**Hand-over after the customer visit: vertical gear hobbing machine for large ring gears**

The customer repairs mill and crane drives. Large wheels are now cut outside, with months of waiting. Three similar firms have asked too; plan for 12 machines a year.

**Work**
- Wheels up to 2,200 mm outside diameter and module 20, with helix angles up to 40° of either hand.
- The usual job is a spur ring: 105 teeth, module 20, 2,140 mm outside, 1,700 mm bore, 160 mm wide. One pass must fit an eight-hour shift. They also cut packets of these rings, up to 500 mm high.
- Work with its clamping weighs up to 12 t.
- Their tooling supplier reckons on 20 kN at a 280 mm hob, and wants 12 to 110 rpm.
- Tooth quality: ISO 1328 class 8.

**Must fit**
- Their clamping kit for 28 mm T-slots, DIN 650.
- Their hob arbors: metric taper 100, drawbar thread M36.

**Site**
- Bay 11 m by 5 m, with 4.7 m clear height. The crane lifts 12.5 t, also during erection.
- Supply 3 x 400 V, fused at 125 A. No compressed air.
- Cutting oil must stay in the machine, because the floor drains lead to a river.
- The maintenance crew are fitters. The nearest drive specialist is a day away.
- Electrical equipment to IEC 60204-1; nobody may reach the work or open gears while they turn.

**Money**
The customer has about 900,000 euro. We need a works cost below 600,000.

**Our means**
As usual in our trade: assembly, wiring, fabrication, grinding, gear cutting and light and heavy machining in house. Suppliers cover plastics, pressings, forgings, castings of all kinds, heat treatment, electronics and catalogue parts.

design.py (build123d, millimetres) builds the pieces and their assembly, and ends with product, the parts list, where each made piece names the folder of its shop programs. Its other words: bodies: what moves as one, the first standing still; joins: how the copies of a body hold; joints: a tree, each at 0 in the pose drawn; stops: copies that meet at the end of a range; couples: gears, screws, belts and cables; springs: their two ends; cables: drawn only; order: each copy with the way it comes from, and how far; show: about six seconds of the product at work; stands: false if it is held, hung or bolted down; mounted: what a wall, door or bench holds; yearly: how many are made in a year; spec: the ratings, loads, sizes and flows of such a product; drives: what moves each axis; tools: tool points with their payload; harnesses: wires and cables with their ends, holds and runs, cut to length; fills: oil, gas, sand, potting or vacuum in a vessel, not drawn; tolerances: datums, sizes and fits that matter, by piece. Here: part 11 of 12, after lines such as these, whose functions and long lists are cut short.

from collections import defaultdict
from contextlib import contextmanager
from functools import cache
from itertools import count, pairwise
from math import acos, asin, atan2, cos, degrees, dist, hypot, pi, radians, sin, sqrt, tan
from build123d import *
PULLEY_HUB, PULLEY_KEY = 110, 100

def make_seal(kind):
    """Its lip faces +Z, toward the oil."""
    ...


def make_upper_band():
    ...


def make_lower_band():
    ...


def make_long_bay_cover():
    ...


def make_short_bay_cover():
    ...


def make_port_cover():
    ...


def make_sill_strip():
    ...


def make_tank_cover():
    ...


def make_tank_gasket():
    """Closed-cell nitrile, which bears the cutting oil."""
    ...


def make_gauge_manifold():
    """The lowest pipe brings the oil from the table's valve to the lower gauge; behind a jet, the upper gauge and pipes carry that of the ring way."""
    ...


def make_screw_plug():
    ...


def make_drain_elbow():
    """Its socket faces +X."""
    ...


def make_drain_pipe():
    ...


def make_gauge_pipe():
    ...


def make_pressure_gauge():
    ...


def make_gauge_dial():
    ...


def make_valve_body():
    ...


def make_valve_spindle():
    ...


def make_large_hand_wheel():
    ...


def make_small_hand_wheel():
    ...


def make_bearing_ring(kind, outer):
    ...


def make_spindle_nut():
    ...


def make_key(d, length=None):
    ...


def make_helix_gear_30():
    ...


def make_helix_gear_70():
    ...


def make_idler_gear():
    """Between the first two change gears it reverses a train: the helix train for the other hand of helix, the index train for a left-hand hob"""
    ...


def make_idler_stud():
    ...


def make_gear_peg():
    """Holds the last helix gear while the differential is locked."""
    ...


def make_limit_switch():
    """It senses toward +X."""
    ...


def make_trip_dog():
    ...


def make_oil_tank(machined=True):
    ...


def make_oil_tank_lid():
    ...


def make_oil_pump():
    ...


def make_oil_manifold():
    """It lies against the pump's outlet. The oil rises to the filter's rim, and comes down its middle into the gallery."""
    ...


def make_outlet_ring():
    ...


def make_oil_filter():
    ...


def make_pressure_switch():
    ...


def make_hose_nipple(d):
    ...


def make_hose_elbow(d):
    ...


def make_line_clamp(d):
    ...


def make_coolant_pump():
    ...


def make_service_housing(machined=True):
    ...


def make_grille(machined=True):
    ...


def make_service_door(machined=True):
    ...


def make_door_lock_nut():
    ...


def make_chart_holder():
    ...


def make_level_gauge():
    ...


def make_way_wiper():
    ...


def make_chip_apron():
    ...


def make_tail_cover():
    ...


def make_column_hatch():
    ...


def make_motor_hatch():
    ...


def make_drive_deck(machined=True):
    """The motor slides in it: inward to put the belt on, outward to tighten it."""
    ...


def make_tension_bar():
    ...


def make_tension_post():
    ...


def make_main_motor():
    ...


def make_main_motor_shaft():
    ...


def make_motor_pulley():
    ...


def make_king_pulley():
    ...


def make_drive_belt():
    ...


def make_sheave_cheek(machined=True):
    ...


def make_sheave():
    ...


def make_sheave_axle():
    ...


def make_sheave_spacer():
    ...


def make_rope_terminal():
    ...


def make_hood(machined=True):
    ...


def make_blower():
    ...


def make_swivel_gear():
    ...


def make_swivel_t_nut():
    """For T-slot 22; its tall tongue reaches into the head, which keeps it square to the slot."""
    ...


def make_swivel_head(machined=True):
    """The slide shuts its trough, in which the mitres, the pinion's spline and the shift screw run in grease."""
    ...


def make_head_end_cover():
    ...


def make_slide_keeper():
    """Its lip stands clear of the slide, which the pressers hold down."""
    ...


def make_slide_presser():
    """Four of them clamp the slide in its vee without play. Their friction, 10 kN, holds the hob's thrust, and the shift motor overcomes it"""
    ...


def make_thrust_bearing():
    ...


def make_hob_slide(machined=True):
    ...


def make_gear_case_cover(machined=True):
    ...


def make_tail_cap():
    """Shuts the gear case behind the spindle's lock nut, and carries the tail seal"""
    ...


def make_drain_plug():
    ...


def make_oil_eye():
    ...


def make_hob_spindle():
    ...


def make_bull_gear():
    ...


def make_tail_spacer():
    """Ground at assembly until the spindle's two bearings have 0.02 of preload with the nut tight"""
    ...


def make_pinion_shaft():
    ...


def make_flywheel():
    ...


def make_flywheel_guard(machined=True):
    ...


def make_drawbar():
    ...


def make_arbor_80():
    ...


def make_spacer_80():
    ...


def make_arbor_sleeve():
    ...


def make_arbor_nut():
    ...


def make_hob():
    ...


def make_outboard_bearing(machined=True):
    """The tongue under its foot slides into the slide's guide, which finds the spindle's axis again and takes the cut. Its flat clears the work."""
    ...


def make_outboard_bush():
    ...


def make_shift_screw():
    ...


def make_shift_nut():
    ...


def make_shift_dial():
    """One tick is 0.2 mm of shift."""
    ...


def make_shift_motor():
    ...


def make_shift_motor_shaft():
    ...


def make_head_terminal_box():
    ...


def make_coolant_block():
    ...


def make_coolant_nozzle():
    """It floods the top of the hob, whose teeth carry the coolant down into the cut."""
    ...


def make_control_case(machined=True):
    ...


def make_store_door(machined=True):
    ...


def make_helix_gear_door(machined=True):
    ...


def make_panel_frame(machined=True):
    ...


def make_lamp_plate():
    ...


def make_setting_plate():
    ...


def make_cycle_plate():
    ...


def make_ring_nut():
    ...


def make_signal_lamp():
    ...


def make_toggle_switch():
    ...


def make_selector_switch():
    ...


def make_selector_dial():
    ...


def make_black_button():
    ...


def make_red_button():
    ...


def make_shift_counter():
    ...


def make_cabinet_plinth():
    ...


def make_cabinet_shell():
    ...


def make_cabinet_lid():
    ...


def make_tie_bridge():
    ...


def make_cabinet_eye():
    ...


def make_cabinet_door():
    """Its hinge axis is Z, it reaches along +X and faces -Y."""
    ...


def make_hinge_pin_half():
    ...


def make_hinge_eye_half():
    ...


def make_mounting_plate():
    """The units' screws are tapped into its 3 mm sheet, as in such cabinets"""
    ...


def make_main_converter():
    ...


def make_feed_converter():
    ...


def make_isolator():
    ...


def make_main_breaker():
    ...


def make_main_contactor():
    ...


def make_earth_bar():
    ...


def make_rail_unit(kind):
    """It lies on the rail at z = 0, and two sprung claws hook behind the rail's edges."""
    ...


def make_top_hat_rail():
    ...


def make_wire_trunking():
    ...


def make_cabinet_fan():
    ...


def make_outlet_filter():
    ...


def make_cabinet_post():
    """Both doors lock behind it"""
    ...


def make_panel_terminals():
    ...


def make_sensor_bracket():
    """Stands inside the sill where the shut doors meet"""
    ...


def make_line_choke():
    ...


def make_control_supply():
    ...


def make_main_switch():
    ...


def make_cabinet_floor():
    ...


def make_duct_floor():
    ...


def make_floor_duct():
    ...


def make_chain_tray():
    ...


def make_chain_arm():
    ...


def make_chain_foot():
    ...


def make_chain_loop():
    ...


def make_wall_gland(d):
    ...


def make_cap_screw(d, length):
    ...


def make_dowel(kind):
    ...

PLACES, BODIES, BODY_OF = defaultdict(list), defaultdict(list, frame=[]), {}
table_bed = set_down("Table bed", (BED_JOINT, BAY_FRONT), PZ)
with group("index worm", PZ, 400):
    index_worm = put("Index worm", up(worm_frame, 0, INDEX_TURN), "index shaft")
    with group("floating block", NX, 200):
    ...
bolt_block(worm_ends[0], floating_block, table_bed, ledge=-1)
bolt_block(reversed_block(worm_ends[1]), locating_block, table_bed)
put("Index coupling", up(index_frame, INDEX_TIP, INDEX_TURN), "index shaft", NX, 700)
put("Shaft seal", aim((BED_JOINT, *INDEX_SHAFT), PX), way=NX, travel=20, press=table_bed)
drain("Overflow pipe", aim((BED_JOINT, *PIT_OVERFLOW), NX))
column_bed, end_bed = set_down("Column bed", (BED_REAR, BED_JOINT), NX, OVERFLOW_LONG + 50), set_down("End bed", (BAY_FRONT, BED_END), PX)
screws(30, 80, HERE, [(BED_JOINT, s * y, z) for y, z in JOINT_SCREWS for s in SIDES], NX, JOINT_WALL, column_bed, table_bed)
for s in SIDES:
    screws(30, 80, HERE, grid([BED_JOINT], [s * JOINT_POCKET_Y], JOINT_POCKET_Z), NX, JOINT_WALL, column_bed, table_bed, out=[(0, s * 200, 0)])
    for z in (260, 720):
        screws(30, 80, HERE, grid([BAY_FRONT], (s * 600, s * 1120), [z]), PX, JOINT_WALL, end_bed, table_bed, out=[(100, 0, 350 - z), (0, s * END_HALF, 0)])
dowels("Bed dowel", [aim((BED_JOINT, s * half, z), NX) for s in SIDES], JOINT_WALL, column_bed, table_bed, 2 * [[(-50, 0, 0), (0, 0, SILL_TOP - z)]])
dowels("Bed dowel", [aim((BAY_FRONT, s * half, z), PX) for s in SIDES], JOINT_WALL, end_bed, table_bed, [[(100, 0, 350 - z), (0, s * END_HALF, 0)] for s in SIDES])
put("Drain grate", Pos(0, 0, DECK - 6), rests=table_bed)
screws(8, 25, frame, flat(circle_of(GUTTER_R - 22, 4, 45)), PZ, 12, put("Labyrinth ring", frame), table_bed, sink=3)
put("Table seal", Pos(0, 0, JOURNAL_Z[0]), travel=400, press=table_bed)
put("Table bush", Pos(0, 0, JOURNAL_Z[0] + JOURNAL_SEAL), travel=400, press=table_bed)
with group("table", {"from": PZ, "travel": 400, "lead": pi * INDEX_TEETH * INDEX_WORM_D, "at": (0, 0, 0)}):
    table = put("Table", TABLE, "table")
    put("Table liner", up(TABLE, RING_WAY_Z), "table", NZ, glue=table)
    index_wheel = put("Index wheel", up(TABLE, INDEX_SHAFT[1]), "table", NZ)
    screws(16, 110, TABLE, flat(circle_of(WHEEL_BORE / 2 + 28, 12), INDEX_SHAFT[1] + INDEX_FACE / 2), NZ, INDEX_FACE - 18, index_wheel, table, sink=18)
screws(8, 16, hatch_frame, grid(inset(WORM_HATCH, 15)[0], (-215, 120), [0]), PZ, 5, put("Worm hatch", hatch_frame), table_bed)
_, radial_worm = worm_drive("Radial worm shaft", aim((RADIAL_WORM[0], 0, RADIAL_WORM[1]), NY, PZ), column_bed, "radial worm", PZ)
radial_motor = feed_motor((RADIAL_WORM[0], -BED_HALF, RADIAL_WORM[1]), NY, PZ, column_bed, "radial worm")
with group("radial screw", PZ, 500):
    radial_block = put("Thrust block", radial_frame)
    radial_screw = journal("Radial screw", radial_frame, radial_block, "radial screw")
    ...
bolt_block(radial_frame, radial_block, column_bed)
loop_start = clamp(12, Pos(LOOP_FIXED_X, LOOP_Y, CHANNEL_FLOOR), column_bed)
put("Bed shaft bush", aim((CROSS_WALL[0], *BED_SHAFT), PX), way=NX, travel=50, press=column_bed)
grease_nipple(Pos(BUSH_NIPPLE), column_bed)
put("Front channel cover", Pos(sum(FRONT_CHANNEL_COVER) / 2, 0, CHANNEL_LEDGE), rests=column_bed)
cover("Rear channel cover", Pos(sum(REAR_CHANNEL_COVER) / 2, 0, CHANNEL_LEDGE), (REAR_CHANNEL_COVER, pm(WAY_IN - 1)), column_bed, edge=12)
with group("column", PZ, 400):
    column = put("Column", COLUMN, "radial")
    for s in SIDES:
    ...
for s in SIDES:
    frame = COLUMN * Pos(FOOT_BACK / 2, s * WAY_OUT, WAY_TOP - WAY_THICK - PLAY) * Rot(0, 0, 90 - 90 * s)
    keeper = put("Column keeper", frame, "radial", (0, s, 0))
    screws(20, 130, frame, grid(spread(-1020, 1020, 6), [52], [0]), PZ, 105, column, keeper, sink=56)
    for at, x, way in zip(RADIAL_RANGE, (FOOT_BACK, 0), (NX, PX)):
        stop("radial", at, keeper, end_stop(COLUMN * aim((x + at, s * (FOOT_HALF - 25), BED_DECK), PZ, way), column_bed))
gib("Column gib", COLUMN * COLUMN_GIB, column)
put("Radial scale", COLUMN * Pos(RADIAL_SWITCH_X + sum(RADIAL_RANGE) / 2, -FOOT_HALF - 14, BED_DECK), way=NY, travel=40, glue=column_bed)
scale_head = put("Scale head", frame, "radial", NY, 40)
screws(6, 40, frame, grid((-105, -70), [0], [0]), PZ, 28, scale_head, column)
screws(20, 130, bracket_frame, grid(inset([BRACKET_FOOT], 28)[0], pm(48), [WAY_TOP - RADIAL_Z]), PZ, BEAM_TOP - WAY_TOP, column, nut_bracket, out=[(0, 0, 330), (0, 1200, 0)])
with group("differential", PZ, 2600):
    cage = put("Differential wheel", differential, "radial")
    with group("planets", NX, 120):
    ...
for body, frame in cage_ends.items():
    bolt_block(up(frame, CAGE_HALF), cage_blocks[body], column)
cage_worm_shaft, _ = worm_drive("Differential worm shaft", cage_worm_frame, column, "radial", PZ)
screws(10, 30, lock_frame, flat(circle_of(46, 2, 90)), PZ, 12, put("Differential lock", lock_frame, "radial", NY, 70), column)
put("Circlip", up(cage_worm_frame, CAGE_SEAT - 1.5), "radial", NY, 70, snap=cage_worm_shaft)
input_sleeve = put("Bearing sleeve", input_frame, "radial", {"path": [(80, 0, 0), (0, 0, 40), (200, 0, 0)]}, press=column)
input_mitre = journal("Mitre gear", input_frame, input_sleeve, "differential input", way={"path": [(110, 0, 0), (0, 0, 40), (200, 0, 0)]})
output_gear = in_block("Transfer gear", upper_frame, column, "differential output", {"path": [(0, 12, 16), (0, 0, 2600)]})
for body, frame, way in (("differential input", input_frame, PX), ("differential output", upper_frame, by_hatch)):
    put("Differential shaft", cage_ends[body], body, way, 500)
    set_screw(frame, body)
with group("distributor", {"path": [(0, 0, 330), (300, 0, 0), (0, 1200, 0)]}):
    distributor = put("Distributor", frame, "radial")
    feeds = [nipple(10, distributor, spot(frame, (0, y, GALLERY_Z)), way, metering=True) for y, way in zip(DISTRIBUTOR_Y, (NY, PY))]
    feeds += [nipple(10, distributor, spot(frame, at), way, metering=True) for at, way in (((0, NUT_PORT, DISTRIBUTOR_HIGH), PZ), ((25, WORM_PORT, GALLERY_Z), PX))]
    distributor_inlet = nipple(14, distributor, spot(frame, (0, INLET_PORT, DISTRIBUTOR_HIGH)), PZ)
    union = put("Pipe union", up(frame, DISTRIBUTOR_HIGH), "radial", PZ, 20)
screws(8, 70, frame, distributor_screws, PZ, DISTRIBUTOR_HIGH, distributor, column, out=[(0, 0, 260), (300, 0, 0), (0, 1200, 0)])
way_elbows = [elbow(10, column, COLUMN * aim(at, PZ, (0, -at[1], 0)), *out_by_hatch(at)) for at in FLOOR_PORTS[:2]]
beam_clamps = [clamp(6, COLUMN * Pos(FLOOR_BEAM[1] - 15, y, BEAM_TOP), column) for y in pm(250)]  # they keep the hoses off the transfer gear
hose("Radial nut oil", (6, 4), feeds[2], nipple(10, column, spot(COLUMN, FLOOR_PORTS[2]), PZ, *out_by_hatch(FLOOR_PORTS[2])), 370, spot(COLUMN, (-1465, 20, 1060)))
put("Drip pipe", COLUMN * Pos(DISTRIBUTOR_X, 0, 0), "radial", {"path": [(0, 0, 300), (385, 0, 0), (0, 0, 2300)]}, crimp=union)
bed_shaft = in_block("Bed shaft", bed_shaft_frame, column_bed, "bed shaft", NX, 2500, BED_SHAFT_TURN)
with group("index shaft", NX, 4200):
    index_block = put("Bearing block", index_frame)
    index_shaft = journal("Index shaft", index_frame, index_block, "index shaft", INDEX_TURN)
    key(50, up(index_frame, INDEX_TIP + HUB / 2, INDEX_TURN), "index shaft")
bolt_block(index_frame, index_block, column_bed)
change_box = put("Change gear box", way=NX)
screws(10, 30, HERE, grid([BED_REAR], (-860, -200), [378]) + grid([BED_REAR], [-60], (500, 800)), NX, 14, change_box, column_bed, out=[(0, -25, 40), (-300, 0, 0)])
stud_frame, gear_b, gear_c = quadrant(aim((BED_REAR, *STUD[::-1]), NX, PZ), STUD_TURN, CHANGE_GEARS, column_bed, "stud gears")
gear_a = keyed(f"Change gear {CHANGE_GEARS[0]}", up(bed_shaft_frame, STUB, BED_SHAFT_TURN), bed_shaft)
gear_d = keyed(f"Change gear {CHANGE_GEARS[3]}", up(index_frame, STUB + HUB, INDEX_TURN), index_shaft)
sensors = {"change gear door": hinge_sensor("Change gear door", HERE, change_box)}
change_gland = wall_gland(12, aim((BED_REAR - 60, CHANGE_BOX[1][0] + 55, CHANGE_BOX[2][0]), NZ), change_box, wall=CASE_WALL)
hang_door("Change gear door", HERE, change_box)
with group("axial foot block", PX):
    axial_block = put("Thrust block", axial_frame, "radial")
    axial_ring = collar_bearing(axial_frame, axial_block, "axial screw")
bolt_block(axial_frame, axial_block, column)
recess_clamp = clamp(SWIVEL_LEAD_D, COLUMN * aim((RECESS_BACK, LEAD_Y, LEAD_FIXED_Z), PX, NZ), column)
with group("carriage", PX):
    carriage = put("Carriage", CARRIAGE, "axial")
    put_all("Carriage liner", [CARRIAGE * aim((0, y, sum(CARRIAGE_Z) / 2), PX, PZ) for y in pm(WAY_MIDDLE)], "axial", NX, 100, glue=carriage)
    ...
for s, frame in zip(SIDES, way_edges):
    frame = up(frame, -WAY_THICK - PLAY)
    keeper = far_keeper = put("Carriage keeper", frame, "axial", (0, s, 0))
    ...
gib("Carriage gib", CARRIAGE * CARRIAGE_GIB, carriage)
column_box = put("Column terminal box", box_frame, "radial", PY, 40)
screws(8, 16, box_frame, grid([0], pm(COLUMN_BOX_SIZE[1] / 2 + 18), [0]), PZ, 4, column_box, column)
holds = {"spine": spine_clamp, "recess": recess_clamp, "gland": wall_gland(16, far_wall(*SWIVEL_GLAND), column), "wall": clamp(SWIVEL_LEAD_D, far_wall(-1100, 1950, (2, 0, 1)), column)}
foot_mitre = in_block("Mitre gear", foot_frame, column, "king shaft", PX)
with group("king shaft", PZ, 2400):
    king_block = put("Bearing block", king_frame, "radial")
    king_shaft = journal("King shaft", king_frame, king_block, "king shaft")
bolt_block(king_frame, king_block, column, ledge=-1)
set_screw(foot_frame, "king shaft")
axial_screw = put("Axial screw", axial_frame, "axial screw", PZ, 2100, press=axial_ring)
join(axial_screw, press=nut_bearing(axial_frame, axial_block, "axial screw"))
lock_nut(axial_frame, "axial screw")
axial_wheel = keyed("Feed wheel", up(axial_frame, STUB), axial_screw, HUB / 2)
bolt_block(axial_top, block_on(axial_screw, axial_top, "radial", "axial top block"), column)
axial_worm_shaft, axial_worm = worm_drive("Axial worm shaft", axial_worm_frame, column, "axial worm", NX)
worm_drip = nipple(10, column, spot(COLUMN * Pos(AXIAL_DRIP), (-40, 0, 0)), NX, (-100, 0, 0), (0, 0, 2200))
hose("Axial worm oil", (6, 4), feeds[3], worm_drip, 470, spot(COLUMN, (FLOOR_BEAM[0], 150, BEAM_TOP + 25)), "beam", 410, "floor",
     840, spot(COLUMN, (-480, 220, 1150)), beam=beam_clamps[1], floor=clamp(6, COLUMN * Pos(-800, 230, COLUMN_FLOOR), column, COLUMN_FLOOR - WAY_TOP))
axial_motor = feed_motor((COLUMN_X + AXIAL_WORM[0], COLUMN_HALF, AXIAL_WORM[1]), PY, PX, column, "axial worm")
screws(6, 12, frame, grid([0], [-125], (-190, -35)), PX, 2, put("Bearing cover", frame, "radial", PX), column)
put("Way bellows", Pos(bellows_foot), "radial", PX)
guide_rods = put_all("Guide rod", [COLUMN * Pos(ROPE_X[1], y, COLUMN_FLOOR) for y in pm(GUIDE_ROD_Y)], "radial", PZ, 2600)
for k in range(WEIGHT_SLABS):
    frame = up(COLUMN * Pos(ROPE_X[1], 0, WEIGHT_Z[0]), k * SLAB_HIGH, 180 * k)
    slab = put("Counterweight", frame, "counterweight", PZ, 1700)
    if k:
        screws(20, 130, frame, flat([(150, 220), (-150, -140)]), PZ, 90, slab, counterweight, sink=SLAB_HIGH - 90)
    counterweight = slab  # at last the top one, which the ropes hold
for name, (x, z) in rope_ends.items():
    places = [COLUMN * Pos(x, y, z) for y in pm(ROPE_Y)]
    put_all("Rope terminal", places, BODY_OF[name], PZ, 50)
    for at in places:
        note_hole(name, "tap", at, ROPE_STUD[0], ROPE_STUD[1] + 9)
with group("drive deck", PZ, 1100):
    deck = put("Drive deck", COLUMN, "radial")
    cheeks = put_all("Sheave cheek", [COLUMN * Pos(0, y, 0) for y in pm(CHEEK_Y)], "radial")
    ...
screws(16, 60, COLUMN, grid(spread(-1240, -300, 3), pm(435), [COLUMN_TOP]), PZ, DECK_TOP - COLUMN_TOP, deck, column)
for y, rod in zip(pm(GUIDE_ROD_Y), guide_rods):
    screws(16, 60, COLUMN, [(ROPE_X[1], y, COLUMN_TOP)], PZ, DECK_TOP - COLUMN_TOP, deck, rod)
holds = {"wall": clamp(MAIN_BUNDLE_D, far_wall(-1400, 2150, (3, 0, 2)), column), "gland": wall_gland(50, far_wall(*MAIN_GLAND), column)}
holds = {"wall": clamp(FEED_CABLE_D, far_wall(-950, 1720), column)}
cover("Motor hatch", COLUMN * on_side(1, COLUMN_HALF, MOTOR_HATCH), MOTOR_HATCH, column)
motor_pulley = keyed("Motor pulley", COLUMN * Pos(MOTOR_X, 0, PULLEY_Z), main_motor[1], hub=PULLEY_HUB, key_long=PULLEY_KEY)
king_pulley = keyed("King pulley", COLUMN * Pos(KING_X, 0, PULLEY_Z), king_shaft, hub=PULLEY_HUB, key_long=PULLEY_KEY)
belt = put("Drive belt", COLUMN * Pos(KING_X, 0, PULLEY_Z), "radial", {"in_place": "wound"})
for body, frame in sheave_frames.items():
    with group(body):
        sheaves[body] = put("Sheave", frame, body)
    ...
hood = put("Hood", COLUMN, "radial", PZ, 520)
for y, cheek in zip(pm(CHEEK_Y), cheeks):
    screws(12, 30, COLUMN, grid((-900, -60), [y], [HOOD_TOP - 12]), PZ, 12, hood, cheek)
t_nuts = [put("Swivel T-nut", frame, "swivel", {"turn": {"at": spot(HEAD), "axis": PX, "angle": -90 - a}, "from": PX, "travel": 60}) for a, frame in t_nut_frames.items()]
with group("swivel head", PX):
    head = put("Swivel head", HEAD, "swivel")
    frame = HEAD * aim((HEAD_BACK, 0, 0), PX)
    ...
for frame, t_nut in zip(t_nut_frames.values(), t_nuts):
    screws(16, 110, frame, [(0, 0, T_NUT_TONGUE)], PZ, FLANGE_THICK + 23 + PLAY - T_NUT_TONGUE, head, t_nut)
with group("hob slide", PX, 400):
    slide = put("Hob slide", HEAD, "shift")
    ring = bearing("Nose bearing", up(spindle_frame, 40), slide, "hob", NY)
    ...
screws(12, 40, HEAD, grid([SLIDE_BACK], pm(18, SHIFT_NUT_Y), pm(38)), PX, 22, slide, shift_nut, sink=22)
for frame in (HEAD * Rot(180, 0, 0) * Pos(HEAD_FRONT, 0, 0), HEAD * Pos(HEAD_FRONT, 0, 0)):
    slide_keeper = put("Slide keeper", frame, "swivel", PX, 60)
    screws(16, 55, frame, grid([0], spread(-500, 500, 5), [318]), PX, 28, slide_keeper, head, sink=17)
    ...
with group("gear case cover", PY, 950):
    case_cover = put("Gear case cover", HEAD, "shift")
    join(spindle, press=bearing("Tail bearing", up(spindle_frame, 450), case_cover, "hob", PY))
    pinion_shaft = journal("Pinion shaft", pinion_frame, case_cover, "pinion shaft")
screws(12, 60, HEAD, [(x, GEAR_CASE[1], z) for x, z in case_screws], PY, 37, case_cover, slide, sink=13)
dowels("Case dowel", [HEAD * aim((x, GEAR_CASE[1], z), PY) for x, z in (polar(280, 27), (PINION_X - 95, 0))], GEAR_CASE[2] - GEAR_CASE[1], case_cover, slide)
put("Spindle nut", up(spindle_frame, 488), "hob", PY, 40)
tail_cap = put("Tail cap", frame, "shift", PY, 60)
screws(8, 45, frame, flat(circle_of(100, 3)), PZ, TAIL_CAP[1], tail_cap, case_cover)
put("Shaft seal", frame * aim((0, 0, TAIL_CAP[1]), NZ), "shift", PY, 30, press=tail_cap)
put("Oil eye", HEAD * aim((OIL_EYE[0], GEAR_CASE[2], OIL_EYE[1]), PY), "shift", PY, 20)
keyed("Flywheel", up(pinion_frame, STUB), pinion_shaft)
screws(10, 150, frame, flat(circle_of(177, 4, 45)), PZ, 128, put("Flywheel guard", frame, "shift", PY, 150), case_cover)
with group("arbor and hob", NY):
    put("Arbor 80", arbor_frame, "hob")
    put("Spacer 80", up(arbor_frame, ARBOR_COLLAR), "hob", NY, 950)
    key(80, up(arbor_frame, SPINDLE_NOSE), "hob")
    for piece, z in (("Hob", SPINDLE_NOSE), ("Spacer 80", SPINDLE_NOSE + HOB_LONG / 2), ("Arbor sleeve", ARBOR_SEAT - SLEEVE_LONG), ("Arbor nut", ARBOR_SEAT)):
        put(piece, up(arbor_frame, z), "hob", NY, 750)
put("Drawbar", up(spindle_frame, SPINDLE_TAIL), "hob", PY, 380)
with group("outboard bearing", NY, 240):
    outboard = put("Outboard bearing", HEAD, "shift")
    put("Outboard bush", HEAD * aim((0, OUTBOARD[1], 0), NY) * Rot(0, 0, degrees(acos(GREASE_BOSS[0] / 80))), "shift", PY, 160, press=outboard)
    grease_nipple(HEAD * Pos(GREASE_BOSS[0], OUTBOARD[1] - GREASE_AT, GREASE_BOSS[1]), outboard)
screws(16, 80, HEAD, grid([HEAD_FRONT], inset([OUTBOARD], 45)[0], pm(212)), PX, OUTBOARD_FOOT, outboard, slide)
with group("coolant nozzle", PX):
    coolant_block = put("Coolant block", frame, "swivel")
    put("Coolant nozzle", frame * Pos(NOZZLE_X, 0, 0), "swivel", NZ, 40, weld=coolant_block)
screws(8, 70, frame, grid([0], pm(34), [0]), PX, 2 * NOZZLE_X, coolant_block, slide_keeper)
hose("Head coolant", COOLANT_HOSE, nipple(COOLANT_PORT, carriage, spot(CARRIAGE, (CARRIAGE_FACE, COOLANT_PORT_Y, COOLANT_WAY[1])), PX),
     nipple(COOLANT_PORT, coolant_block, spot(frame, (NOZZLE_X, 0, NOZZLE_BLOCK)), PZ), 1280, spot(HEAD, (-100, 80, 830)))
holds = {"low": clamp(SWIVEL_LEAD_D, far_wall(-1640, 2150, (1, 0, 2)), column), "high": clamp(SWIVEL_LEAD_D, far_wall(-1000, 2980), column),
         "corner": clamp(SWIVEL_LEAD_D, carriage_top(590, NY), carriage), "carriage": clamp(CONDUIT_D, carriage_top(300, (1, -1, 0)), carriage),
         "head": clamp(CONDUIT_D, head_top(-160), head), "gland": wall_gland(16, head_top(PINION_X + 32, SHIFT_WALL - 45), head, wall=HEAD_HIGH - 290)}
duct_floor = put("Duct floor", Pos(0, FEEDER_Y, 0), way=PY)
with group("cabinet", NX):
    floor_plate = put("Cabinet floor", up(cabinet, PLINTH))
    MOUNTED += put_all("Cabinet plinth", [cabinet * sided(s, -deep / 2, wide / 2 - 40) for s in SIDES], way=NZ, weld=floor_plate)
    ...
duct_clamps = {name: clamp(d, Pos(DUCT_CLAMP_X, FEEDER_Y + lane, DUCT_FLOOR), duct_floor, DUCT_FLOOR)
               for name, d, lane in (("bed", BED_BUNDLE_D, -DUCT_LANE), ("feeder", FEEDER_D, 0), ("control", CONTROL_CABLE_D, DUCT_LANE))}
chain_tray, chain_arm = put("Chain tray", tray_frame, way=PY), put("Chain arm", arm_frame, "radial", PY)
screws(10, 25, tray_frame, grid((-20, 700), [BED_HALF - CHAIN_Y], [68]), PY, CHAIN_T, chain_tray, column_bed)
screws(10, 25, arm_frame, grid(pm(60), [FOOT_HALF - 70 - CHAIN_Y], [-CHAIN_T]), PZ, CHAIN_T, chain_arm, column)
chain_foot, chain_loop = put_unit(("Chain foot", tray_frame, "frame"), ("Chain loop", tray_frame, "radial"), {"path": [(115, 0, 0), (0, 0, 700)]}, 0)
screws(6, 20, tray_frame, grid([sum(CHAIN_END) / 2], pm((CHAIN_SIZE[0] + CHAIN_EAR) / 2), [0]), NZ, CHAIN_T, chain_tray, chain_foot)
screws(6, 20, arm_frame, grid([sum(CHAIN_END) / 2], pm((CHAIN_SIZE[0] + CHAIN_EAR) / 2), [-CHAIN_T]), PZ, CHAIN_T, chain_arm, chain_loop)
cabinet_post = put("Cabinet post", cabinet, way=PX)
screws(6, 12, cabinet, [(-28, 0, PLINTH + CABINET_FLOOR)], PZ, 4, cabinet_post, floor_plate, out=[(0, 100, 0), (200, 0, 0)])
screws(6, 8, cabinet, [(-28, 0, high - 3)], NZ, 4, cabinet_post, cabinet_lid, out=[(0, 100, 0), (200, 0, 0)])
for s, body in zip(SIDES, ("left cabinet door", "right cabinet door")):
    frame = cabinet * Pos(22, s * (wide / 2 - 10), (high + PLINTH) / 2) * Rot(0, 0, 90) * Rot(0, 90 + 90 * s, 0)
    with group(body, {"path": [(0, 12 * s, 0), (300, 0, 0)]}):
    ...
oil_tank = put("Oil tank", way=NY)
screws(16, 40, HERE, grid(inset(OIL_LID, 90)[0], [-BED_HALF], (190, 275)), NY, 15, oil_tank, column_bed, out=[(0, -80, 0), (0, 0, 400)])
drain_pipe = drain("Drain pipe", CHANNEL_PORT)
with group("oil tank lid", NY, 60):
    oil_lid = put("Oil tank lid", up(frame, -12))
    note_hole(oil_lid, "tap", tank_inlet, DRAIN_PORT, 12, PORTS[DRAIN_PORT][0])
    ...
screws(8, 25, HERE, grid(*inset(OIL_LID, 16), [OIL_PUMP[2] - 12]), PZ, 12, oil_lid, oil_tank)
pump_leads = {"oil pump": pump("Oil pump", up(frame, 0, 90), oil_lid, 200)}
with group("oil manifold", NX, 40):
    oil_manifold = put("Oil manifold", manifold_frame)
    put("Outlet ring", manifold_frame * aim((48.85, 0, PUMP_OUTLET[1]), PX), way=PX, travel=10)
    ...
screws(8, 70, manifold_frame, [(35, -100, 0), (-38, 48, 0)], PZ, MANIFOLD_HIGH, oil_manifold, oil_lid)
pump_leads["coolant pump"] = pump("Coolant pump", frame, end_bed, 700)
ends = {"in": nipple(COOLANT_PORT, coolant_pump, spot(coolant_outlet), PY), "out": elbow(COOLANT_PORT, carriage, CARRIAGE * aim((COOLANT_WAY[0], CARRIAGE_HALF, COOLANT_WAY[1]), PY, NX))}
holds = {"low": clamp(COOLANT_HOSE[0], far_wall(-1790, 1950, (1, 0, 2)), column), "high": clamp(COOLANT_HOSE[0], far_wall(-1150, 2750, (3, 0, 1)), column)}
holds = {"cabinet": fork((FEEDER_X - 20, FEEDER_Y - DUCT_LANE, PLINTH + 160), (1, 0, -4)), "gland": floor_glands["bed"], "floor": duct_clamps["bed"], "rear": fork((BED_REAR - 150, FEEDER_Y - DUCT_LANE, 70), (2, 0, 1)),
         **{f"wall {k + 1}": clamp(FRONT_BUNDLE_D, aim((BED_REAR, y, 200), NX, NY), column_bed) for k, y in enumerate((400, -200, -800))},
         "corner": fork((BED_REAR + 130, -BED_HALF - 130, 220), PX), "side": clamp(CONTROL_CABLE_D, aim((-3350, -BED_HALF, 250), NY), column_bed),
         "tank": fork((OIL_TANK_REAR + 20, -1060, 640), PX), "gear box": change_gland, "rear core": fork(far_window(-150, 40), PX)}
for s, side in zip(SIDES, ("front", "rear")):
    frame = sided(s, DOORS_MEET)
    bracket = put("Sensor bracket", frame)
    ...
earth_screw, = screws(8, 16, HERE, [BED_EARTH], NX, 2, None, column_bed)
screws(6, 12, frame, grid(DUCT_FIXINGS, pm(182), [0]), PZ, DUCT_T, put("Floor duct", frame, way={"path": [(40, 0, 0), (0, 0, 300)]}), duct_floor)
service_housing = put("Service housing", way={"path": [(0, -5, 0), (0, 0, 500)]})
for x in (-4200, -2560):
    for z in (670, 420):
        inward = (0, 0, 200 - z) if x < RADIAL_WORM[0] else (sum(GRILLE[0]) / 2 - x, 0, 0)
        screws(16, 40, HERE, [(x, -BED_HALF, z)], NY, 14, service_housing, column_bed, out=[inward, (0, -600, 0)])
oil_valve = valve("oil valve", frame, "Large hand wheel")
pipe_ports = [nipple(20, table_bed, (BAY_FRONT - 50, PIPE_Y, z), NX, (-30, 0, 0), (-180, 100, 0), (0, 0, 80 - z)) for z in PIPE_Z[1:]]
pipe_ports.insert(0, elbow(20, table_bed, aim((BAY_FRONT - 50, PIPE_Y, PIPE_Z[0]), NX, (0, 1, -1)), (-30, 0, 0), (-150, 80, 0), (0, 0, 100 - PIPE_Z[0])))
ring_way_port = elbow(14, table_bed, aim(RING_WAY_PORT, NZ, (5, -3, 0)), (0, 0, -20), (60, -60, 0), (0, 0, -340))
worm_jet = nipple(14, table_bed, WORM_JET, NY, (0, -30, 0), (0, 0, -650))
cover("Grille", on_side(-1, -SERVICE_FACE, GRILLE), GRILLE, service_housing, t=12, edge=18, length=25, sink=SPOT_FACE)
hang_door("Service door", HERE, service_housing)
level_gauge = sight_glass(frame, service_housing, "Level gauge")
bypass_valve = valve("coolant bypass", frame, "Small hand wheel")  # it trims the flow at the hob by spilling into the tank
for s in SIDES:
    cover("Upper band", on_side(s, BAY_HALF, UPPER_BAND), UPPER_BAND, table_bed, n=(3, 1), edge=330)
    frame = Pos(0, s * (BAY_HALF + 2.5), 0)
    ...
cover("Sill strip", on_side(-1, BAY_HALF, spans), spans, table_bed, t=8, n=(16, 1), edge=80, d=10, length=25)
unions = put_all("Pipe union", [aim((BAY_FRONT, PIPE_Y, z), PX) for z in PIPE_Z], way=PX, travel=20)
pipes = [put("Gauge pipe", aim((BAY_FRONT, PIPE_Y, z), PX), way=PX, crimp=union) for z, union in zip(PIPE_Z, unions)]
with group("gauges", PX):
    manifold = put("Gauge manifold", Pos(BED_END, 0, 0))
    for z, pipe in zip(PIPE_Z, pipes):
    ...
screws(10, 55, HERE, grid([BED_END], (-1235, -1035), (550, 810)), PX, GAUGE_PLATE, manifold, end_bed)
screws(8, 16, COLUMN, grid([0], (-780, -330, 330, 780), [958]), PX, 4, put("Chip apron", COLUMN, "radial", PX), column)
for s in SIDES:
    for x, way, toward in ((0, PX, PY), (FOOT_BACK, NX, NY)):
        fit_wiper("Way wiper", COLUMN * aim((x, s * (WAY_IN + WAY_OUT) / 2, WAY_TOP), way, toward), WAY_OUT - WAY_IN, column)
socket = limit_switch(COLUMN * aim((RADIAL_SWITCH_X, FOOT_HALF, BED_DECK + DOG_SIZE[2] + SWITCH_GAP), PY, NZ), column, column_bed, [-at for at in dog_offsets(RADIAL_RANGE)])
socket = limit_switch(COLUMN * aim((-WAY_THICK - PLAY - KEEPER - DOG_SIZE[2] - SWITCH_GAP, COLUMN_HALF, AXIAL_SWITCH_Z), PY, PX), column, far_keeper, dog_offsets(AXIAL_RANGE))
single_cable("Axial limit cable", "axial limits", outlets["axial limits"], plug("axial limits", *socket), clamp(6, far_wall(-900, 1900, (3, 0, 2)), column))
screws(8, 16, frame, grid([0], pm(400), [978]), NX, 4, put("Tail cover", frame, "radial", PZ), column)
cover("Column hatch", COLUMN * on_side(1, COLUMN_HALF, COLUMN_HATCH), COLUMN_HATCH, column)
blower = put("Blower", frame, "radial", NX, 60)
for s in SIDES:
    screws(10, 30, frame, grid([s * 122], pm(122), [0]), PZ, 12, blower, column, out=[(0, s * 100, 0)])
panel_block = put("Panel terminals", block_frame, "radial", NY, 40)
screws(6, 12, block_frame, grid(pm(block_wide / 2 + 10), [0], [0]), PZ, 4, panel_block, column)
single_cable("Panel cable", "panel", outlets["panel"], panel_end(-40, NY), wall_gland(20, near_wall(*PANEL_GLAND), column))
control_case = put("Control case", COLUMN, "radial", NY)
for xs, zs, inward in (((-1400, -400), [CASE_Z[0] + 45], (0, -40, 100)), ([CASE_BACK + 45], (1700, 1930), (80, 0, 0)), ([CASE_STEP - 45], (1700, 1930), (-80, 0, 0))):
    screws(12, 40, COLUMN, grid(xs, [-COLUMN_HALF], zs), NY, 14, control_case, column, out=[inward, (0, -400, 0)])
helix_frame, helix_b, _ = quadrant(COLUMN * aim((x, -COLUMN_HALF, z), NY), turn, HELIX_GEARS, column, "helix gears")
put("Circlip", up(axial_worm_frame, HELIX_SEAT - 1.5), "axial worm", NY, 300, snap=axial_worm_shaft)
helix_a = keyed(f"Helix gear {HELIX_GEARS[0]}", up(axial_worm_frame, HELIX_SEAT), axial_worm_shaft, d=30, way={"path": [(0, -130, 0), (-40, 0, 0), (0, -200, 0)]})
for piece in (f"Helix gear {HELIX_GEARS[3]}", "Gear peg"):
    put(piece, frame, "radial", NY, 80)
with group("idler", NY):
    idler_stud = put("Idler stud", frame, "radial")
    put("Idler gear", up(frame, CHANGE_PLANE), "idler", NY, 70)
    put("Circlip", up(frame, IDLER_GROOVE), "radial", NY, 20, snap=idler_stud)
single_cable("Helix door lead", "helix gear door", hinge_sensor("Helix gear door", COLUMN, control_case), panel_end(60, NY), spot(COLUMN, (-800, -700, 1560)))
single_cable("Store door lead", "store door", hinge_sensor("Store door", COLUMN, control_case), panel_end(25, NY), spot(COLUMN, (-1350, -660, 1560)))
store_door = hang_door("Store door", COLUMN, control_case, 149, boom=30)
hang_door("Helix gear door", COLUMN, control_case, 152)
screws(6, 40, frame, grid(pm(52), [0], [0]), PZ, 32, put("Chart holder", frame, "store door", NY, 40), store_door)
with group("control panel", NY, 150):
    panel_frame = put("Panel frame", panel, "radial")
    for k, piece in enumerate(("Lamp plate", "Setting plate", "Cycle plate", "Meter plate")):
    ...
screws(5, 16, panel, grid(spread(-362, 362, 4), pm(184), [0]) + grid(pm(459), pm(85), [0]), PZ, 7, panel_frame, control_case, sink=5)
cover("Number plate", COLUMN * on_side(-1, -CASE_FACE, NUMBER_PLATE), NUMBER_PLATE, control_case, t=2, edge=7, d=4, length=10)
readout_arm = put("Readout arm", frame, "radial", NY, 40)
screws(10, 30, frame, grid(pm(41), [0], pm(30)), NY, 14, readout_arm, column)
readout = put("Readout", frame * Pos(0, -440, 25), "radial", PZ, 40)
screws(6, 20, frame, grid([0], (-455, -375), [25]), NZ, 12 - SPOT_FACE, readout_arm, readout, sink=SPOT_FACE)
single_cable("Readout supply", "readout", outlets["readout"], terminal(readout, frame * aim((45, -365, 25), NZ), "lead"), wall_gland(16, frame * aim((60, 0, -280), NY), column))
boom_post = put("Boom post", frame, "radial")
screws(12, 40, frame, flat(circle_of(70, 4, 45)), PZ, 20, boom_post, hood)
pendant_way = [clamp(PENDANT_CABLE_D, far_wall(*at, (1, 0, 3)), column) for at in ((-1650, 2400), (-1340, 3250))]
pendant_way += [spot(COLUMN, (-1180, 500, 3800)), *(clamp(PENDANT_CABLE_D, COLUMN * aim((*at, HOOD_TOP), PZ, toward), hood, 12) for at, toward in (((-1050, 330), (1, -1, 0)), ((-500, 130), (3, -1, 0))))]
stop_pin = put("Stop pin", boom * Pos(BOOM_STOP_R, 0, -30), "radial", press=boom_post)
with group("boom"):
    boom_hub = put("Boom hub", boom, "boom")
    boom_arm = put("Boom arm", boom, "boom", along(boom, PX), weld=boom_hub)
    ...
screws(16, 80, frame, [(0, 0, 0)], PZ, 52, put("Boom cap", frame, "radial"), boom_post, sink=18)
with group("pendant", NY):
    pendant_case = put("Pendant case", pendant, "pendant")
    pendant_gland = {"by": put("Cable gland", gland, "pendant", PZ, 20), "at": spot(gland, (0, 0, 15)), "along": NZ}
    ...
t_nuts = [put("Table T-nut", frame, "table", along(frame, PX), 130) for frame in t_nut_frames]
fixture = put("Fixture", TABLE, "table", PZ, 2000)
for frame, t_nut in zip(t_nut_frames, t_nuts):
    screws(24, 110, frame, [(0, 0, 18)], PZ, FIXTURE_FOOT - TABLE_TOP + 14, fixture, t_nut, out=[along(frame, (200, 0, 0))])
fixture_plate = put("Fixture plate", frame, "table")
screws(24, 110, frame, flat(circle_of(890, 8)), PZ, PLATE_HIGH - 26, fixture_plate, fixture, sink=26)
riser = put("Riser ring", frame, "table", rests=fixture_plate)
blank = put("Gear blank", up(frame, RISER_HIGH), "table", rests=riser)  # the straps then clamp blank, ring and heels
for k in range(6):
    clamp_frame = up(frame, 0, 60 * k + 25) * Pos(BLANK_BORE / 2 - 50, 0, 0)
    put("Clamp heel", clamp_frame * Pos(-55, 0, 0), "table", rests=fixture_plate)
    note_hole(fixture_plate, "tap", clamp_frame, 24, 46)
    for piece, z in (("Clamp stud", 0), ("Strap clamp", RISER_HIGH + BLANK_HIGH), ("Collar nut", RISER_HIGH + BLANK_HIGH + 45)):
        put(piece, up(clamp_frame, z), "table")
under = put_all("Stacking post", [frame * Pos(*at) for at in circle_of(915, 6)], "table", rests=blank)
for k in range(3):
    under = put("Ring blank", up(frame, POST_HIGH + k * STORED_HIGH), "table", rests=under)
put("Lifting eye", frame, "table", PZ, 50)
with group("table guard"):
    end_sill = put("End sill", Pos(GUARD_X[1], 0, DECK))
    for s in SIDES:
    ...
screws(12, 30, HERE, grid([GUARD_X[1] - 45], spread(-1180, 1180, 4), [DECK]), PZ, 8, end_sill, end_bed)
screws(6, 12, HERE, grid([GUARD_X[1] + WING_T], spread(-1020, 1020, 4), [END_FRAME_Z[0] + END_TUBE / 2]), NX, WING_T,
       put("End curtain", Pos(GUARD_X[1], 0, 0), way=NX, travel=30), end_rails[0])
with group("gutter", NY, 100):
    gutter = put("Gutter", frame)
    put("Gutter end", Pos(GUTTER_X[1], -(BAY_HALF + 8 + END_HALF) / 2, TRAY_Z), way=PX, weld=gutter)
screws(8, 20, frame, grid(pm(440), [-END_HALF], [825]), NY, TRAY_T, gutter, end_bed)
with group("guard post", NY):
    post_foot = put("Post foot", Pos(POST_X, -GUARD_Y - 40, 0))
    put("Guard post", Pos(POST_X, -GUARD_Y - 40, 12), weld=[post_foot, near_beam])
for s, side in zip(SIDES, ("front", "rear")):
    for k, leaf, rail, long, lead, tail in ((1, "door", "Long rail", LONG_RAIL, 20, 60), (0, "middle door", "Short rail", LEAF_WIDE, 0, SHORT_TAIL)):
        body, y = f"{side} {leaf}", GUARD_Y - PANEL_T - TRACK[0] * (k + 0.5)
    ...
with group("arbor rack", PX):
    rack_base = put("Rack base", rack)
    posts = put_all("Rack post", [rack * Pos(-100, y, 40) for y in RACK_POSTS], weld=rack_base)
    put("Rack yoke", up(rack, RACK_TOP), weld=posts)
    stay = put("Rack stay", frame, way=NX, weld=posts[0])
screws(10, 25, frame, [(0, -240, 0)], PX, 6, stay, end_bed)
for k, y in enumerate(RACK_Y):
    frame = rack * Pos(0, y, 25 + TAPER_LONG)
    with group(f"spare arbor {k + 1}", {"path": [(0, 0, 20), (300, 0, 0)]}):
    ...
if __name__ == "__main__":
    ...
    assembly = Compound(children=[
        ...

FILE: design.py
        *[at * make_rope_terminal() for at in PLACES["Rope terminal"]],  # Rope terminal
        *[at * make_drive_deck() for at in PLACES["Drive deck"]],  # Drive deck
        *[at * make_sheave_cheek() for at in PLACES["Sheave cheek"]],  # Sheave cheek
        *[at * make_cap_screw(16, 60) for at in PLACES["Cap screw M16x60"]],  # Cap screw M16x60
        *[at * make_main_motor() for at in PLACES["Main motor"]],  # Main motor
        *[at * make_main_motor_shaft() for at in PLACES["Main motor shaft"]],  # Main motor shaft
        *[at * make_tension_bar() for at in PLACES["Tension bar"]],  # Tension bar
        *[at * make_tension_post() for at in PLACES["Tension post"]],  # Tension post
        *[at * make_cap_screw(16, 80) for at in PLACES["Cap screw M16x80"]],  # Cap screw M16x80
        *[at * make_cap_screw(12, 90) for at in PLACES["Cap screw M12x90"]],  # Cap screw M12x90
        *[at * make_line_clamp(38) for at in PLACES["Line clamp 38"]],  # Line clamp 38
        *[at * make_wall_gland(50) for at in PLACES["Cable gland M50"]],  # Cable gland M50
        *[at * make_motor_hatch() for at in PLACES["Motor hatch"]],  # Motor hatch
        *[at * make_key(50, PULLEY_KEY) for at in PLACES["Pulley key"]],  # Pulley key
        *[at * make_motor_pulley() for at in PLACES["Motor pulley"]],  # Motor pulley
        *[at * make_king_pulley() for at in PLACES["King pulley"]],  # King pulley
        *[at * make_drive_belt() for at in PLACES["Drive belt"]],  # Drive belt
        *[at * make_sheave() for at in PLACES["Sheave"]],  # Sheave
        *[at * make_bearing_ring("Sheave bearing", outer=True) for at in PLACES["Sheave bearing outer"]],  # Sheave bearing outer
        *[at * make_bearing_ring("Sheave bearing", outer=False) for at in PLACES["Sheave bearing inner"]],  # Sheave bearing inner
        *[at * make_sheave_spacer() for at in PLACES["Sheave spacer"]],  # Sheave spacer
        *[at * make_sheave_axle() for at in PLACES["Sheave axle"]],  # Sheave axle
        *[at * make_hood() for at in PLACES["Hood"]],  # Hood
        *[at * make_swivel_t_nut() for at in PLACES["Swivel T-nut"]],  # Swivel T-nut
        *[at * make_swivel_head() for at in PLACES["Swivel head"]],  # Swivel head
        *[at * make_swivel_gear() for at in PLACES["Swivel gear"]],  # Swivel gear
        *[at * make_shift_screw() for at in PLACES["Shift screw"]],  # Shift screw
        *[at * make_thrust_bearing() for at in PLACES["Thrust bearing"]],  # Thrust bearing
        *[at * make_shift_nut() for at in PLACES["Shift nut"]],  # Shift nut
        *[at * make_shift_motor() for at in PLACES["Shift motor"]],  # Shift motor
        *[at * make_shift_motor_shaft() for at in PLACES["Shift motor shaft"]],  # Shift motor shaft
        *[at * make_cap_screw(8, 100) for at in PLACES["Cap screw M8x100"]],  # Cap screw M8x100
        *[at * make_head_terminal_box() for at in PLACES["Head terminal box"]],  # Head terminal box
        *[at * make_head_end_cover() for at in PLACES["Head end cover"]],  # Head end cover
        *[at * make_shift_dial() for at in PLACES["Shift dial"]],  # Shift dial
        *[at * make_cap_screw(12, 40) for at in PLACES["Cap screw M12x40"]],  # Cap screw M12x40
        *[at * make_hob_slide() for at in PLACES["Hob slide"]],  # Hob slide
        *[at * make_bearing_ring("Nose bearing", outer=True) for at in PLACES["Nose bearing outer"]],  # Nose bearing outer
        *[at * make_bearing_ring("Nose bearing", outer=False) for at in PLACES["Nose bearing inner"]],  # Nose bearing inner
        *[at * make_seal("Nose seal") for at in PLACES["Nose seal"]],  # Nose seal
        *[at * make_seal("Pinion seal") for at in PLACES["Pinion seal"]],  # Pinion seal
        *[at * make_drain_plug() for at in PLACES["Drain plug"]],  # Drain plug
        *[at * make_hob_spindle() for at in PLACES["Hob spindle"]],  # Hob spindle
        *[at * make_key(130) for at in PLACES["Key 130"]],  # Key 130
        *[at * make_bull_gear() for at in PLACES["Bull gear"]],  # Bull gear
        *[at * make_tail_spacer() for at in PLACES["Tail spacer"]],  # Tail spacer
        *[at * make_dowel("Case dowel") for at in PLACES["Case dowel"]],  # Case dowel
        *[at * make_slide_keeper() for at in PLACES["Slide keeper"]],  # Slide keeper
        *[at * make_slide_presser() for at in PLACES["Slide presser"]],  # Slide presser
        *[at * make_gear_case_cover() for at in PLACES["Gear case cover"]],  # Gear case cover
        *[at * make_bearing_ring("Tail bearing", outer=True) for at in PLACES["Tail bearing outer"]],  # Tail bearing outer
        *[at * make_bearing_ring("Tail bearing", outer=False) for at in PLACES["Tail bearing inner"]],  # Tail bearing inner
        *[at * make_pinion_shaft() for at in PLACES["Pinion shaft"]],  # Pinion shaft
        *[at * make_spindle_nut() for at in PLACES["Spindle nut"]],  # Spindle nut
        *[at * make_tail_cap() for at in PLACES["Tail cap"]],  # Tail cap
        *[at * make_cap_screw(8, 45) for at in PLACES["Cap screw M8x45"]],  # Cap screw M8x45
        *[at * make_oil_eye() for at in PLACES["Oil eye"]],  # Oil eye
        *[at * make_flywheel() for at in PLACES["Flywheel"]],  # Flywheel
        *[at * make_flywheel_guard() for at in PLACES["Flywheel guard"]],  # Flywheel guard
        *[at * make_cap_screw(10, 150) for at in PLACES["Cap screw M10x150"]],  # Cap screw M10x150
        *[at * make_arbor_80() for at in PLACES["Arbor 80"]],  # Arbor 80
        *[at * make_spacer_80() for at in PLACES["Spacer 80"]],  # Spacer 80
        *[at * make_key(80) for at in PLACES["Key 80"]],  # Key 80
        *[at * make_hob() for at in PLACES["Hob"]],  # Hob
        *[at * make_arbor_sleeve() for at in PLACES["Arbor sleeve"]],  # Arbor sleeve
        *[at * make_arbor_nut() for at in PLACES["Arbor nut"]],  # Arbor nut
        *[at * make_drawbar() for at in PLACES["Drawbar"]],  # Drawbar
        *[at * make_outboard_bearing() for at in PLACES["Outboard bearing"]],  # Outboard bearing
        *[at * make_outboard_bush() for at in PLACES["Outboard bush"]],  # Outboard bush
        *[at * make_coolant_block() for at in PLACES["Coolant block"]],  # Coolant block
        *[at * make_coolant_nozzle() for at in PLACES["Coolant nozzle"]],  # Coolant nozzle
        *[at * make_hose_nipple(42) for at in PLACES["Hose nipple M42"]],  # Hose nipple M42
        *[at * make_line_clamp(14) for at in PLACES["Line clamp 14"]],  # Line clamp 14
        *[at * make_duct_floor() for at in PLACES["Duct floor"]],  # Duct floor
        *[at * make_cabinet_floor() for at in PLACES["Cabinet floor"]],  # Cabinet floor
        *[at * make_cabinet_plinth() for at in PLACES["Cabinet plinth"]],  # Cabinet plinth
        *[at * make_wall_gland(40) for at in PLACES["Cable gland M40"]],  # Cable gland M40
        *[at * make_wall_gland(63) for at in PLACES["Cable gland M63"]],  # Cable gland M63
        *[at * make_wall_gland(25) for at in PLACES["Cable gland M25"]],  # Cable gland M25
        *[at * make_cabinet_shell() for at in PLACES["Cabinet shell"]],  # Cabinet shell
        *[at * make_mounting_plate() for at in PLACES["Mounting plate"]],  # Mounting plate
        *[at * make_cabinet_lid() for at in PLACES["Cabinet lid"]],  # Cabinet lid
        *[at * make_cabinet_eye() for at in PLACES["Cabinet eye"]],  # Cabinet eye
        *[at * make_tie_bridge() for at in PLACES["Tie bridge"]],  # Tie bridge
        *[at * make_main_switch() for at in PLACES["Main switch"]],  # Main switch
        *[at * make_ring_nut() for at in PLACES["Ring nut"]],  # Ring nut
        *[at * make_isolator() for at in PLACES["Isolator"]],  # Isolator
        *[at * make_main_breaker() for at in PLACES["Main breaker"]],  # Main breaker
        *[at * make_main_contactor() for at in PLACES["Main contactor"]],  # Main contactor
        *[at * make_line_choke() for at in PLACES["Line choke"]],  # Line choke
        *[at * make_main_converter() for at in PLACES["Main converter"]],  # Main converter
        *[at * make_feed_converter() for at in PLACES["Feed converter"]],  # Feed converter
        *[at * make_control_supply() for at in PLACES["Control supply"]],  # Control supply
        *[at * make_earth_bar() for at in PLACES["Earth bar"]],  # Earth bar
        *[at * make_top_hat_rail() for at in PLACES["Top-hat rail"]],  # Top-hat rail
        *[at * make_cap_screw(5, 12) for at in PLACES["Cap screw M5x12"]],  # Cap screw M5x12
        *[at * make_wire_trunking() for at in PLACES["Wire trunking"]],  # Wire trunking
        *[at * make_rail_unit("Circuit breaker") for at in PLACES["Circuit breaker"]],  # Circuit breaker
        *[at * make_rail_unit("Drive contactor") for at in PLACES["Drive contactor"]],  # Drive contactor
        *[at * make_rail_unit("Motor starter") for at in PLACES["Motor starter"]],  # Motor starter
        *[at * make_rail_unit("Safety controller") for at in PLACES["Safety controller"]],  # Safety controller
        *[at * make_rail_unit("Controller") for at in PLACES["Controller"]],  # Controller
        *[at * make_rail_unit("Control terminals") for at in PLACES["Control terminals"]],  # Control terminals
        *[at * make_rail_unit("Power terminals") for at in PLACES["Power terminals"]],  # Power terminals
        *[at * make_cabinet_fan() for at in PLACES["Cabinet fan"]],  # Cabinet fan
        *[at * make_outlet_filter() for at in PLACES["Outlet filter"]],  # Outlet filter
        *[at * make_line_clamp(28) for at in PLACES["Line clamp 28"]],  # Line clamp 28
        *[at * make_line_clamp(43) for at in PLACES["Line clamp 43"]],  # Line clamp 43
        *[at * make_line_clamp(15) for at in PLACES["Line clamp 15"]],  # Line clamp 15
        *[at * make_chain_tray() for at in PLACES["Chain tray"]],  # Chain tray
        *[at * make_chain_arm() for at in PLACES["Chain arm"]],  # Chain arm
        *[at * make_cap_screw(10, 25) for at in PLACES["Cap screw M10x25"]],  # Cap screw M10x25
        *[at * make_chain_foot() for at in PLACES["Chain foot"]],  # Chain foot
        *[at * make_chain_loop() for at in PLACES["Chain loop"]],  # Chain loop
        *[at * make_cabinet_post() for at in PLACES["Cabinet post"]],  # Cabinet post
        *[at * make_cap_screw(6, 8) for at in PLACES["Cap screw M6x8"]],  # Cap screw M6x8
        *[at * make_cabinet_door() for at in PLACES["Cabinet door"]],  # Cabinet door
        *[at * make_door_lock_nut() for at in PLACES["Door lock nut"]],  # Door lock nut
        *[at * make_hinge_pin_half() for at in PLACES["Hinge pin half"]],  # Hinge pin half
        *[at * make_hinge_eye_half() for at in PLACES["Hinge eye half"]],  # Hinge eye half
        *[at * make_oil_tank() for at in PLACES["Oil tank"]],  # Oil tank
        *[at * make_cap_screw(16, 40) for at in PLACES["Cap screw M16x40"]],  # Cap screw M16x40
        *[at * make_drain_pipe() for at in PLACES["Drain pipe"]],  # Drain pipe
        *[at * make_oil_tank_lid() for at in PLACES["Oil tank lid"]],  # Oil tank lid
        *[at * make_drain_elbow() for at in PLACES["Drain elbow"]],  # Drain elbow
        *[at * make_oil_pump() for at in PLACES["Oil pump"]],  # Oil pump
        *[at * make_oil_manifold() for at in PLACES["Oil manifold"]],  # Oil manifold
        *[at * make_outlet_ring() for at in PLACES["Outlet ring"]],  # Outlet ring
        *[at * make_hose_elbow(14) for at in PLACES["Hose elbow M14"]],  # Hose elbow M14
        *[at * make_screw_plug() for at in PLACES["Screw plug"]],  # Screw plug
        *[at * make_oil_filter() for at in PLACES["Oil filter"]],  # Oil filter
        *[at * make_pressure_switch() for at in PLACES["Pressure switch"]],  # Pressure switch
        *[at * make_coolant_pump() for at in PLACES["Coolant pump"]],  # Coolant pump
        *[at * make_hose_elbow(42) for at in PLACES["Hose elbow M42"]],  # Hose elbow M42
        *[at * make_line_clamp(22) for at in PLACES["Line clamp 22"]],  # Line clamp 22
        *[at * make_sensor_bracket() for at in PLACES["Sensor bracket"]],  # Sensor bracket
        *[at * make_cap_screw(8, 20) for at in PLACES["Cap screw M8x20"]],  # Cap screw M8x20
        *[at * make_wall_gland(20) for at in PLACES["Cable gland M20"]],  # Cable gland M20
        *[at * make_floor_duct() for at in PLACES["Floor duct"]],  # Floor duct
        *[at * make_service_housing() for at in PLACES["Service housing"]],  # Service housing
        *[at * make_valve_body() for at in PLACES["Valve body"]],  # Valve body
        *[at * make_valve_spindle() for at in PLACES["Valve spindle"]],  # Valve spindle
        *[at * make_large_hand_wheel() for at in PLACES["Large hand wheel"]],  # Large hand wheel
        *[at * make_hose_nipple(20) for at in PLACES["Hose nipple M20"]],  # Hose nipple M20
        *[at * make_hose_elbow(20) for at in PLACES["Hose elbow M20"]],  # Hose elbow M20
        *[at * make_grille() for at in PLACES["Grille"]],  # Grille
        *[at * make_service_door() for at in PLACES["Service door"]],  # Service door
        *[at * make_level_gauge() for at in PLACES["Level gauge"]],  # Level gauge
        *[at * make_small_hand_wheel() for at in PLACES["Small hand wheel"]],  # Small hand wheel
        *[at * make_upper_band() for at in PLACES["Upper band"]],  # Upper band
        *[at * make_lower_band() for at in PLACES["Lower band"]],  # Lower band
        *[at * make_long_bay_cover() for at in PLACES["Long bay cover"]],  # Long bay cover
        *[at * make_short_bay_cover() for at in PLACES["Short bay cover"]],  # Short bay cover
        *[at * make_port_cover() for at in PLACES["Port cover"]],  # Port cover
        *[at * make_tank_gasket() for at in PLACES["Tank gasket"]],  # Tank gasket
        *[at * make_tank_cover() for at in PLACES["Tank cover"]],  # Tank cover
        *[at * make_sill_strip() for at in PLACES["Sill strip"]],  # Sill strip
        *[at * make_gauge_pipe() for at in PLACES["Gauge pipe"]],  # Gauge pipe
        *[at * make_gauge_manifold() for at in PLACES["Gauge manifold"]],  # Gauge manifold
        *[at * make_pressure_gauge() for at in PLACES["Pressure gauge"]],  # Pressure gauge
        *[at * make_gauge_dial() for at in PLACES["Gauge dial"]],  # Gauge dial
        *[at * make_cap_screw(10, 55) for at in PLACES["Cap screw M10x55"]],  # Cap screw M10x55
        *[at * make_chip_apron() for at in PLACES["Chip apron"]],  # Chip apron
        *[at * make_way_wiper() for at in PLACES["Way wiper"]],  # Way wiper
        *[at * make_limit_switch() for at in PLACES["Limit switch"]],  # Limit switch
        *[at * make_trip_dog() for at in PLACES["Trip dog"]],  # Trip dog
        *[at * make_tail_cover() for at in PLACES["Tail cover"]],  # Tail cover
        *[at * make_column_hatch() for at in PLACES["Column hatch"]],  # Column hatch
        *[at * make_blower() for at in PLACES["Blower"]],  # Blower
        *[at * make_panel_terminals() for at in PLACES["Panel terminals"]],  # Panel terminals
        *[at * make_control_case() for at in PLACES["Control case"]],  # Control case
        *[at * make_helix_gear_30() for at in PLACES["Helix gear 30"]],  # Helix gear 30
        *[at * make_helix_gear_70() for at in PLACES["Helix gear 70"]],  # Helix gear 70

        *[at * make_gear_peg() for at in PLACES["Gear peg"]],  # Gear peg
        *[at * make_idler_stud() for at in PLACES["Idler stud"]],  # Idler stud
        *[at * make_idler_gear() for at in PLACES["Idler gear"]],  # Idler gear
        *[at * make_store_door() for at in PLACES["Store door"]],  # Store door
        *[at * make_helix_gear_door() for at in PLACES["Helix gear door"]],  # Helix gear door
        *[at * make_chart_holder() for at in PLACES["Chart holder"]],  # Chart holder
        *[at * make_panel_frame() for at in PLACES["Panel frame"]],  # Panel frame
        *[at * make_lamp_plate() for at in PLACES["Lamp plate"]],  # Lamp plate
        *[at * make_signal_lamp() for at in PLACES["Signal lamp"]],  # Signal lamp
        *[at * make_shift_counter() for at in PLACES["Shift counter"]],  # Shift counter
        *[at * make_setting_plate() for at in PLACES["Setting plate"]],  # Setting plate
        *[at * make_selector_dial() for at in PLACES["Selector dial"]],  # Selector dial
        *[at * make_selector_switch() for at in PLACES["Selector switch"]],  # Selector switch
        *[at * make_black_button() for at in PLACES["Black button"]],  # Black button
        *[at * make_red_button() for at in PLACES["Red button"]],  # Red button
        *[at * make_cycle_plate() for at in PLACES["Cycle plate"]],  # Cycle plate
        *[at * make_toggle_switch() for at in PLACES["Toggle switch"]],  # Toggle switch
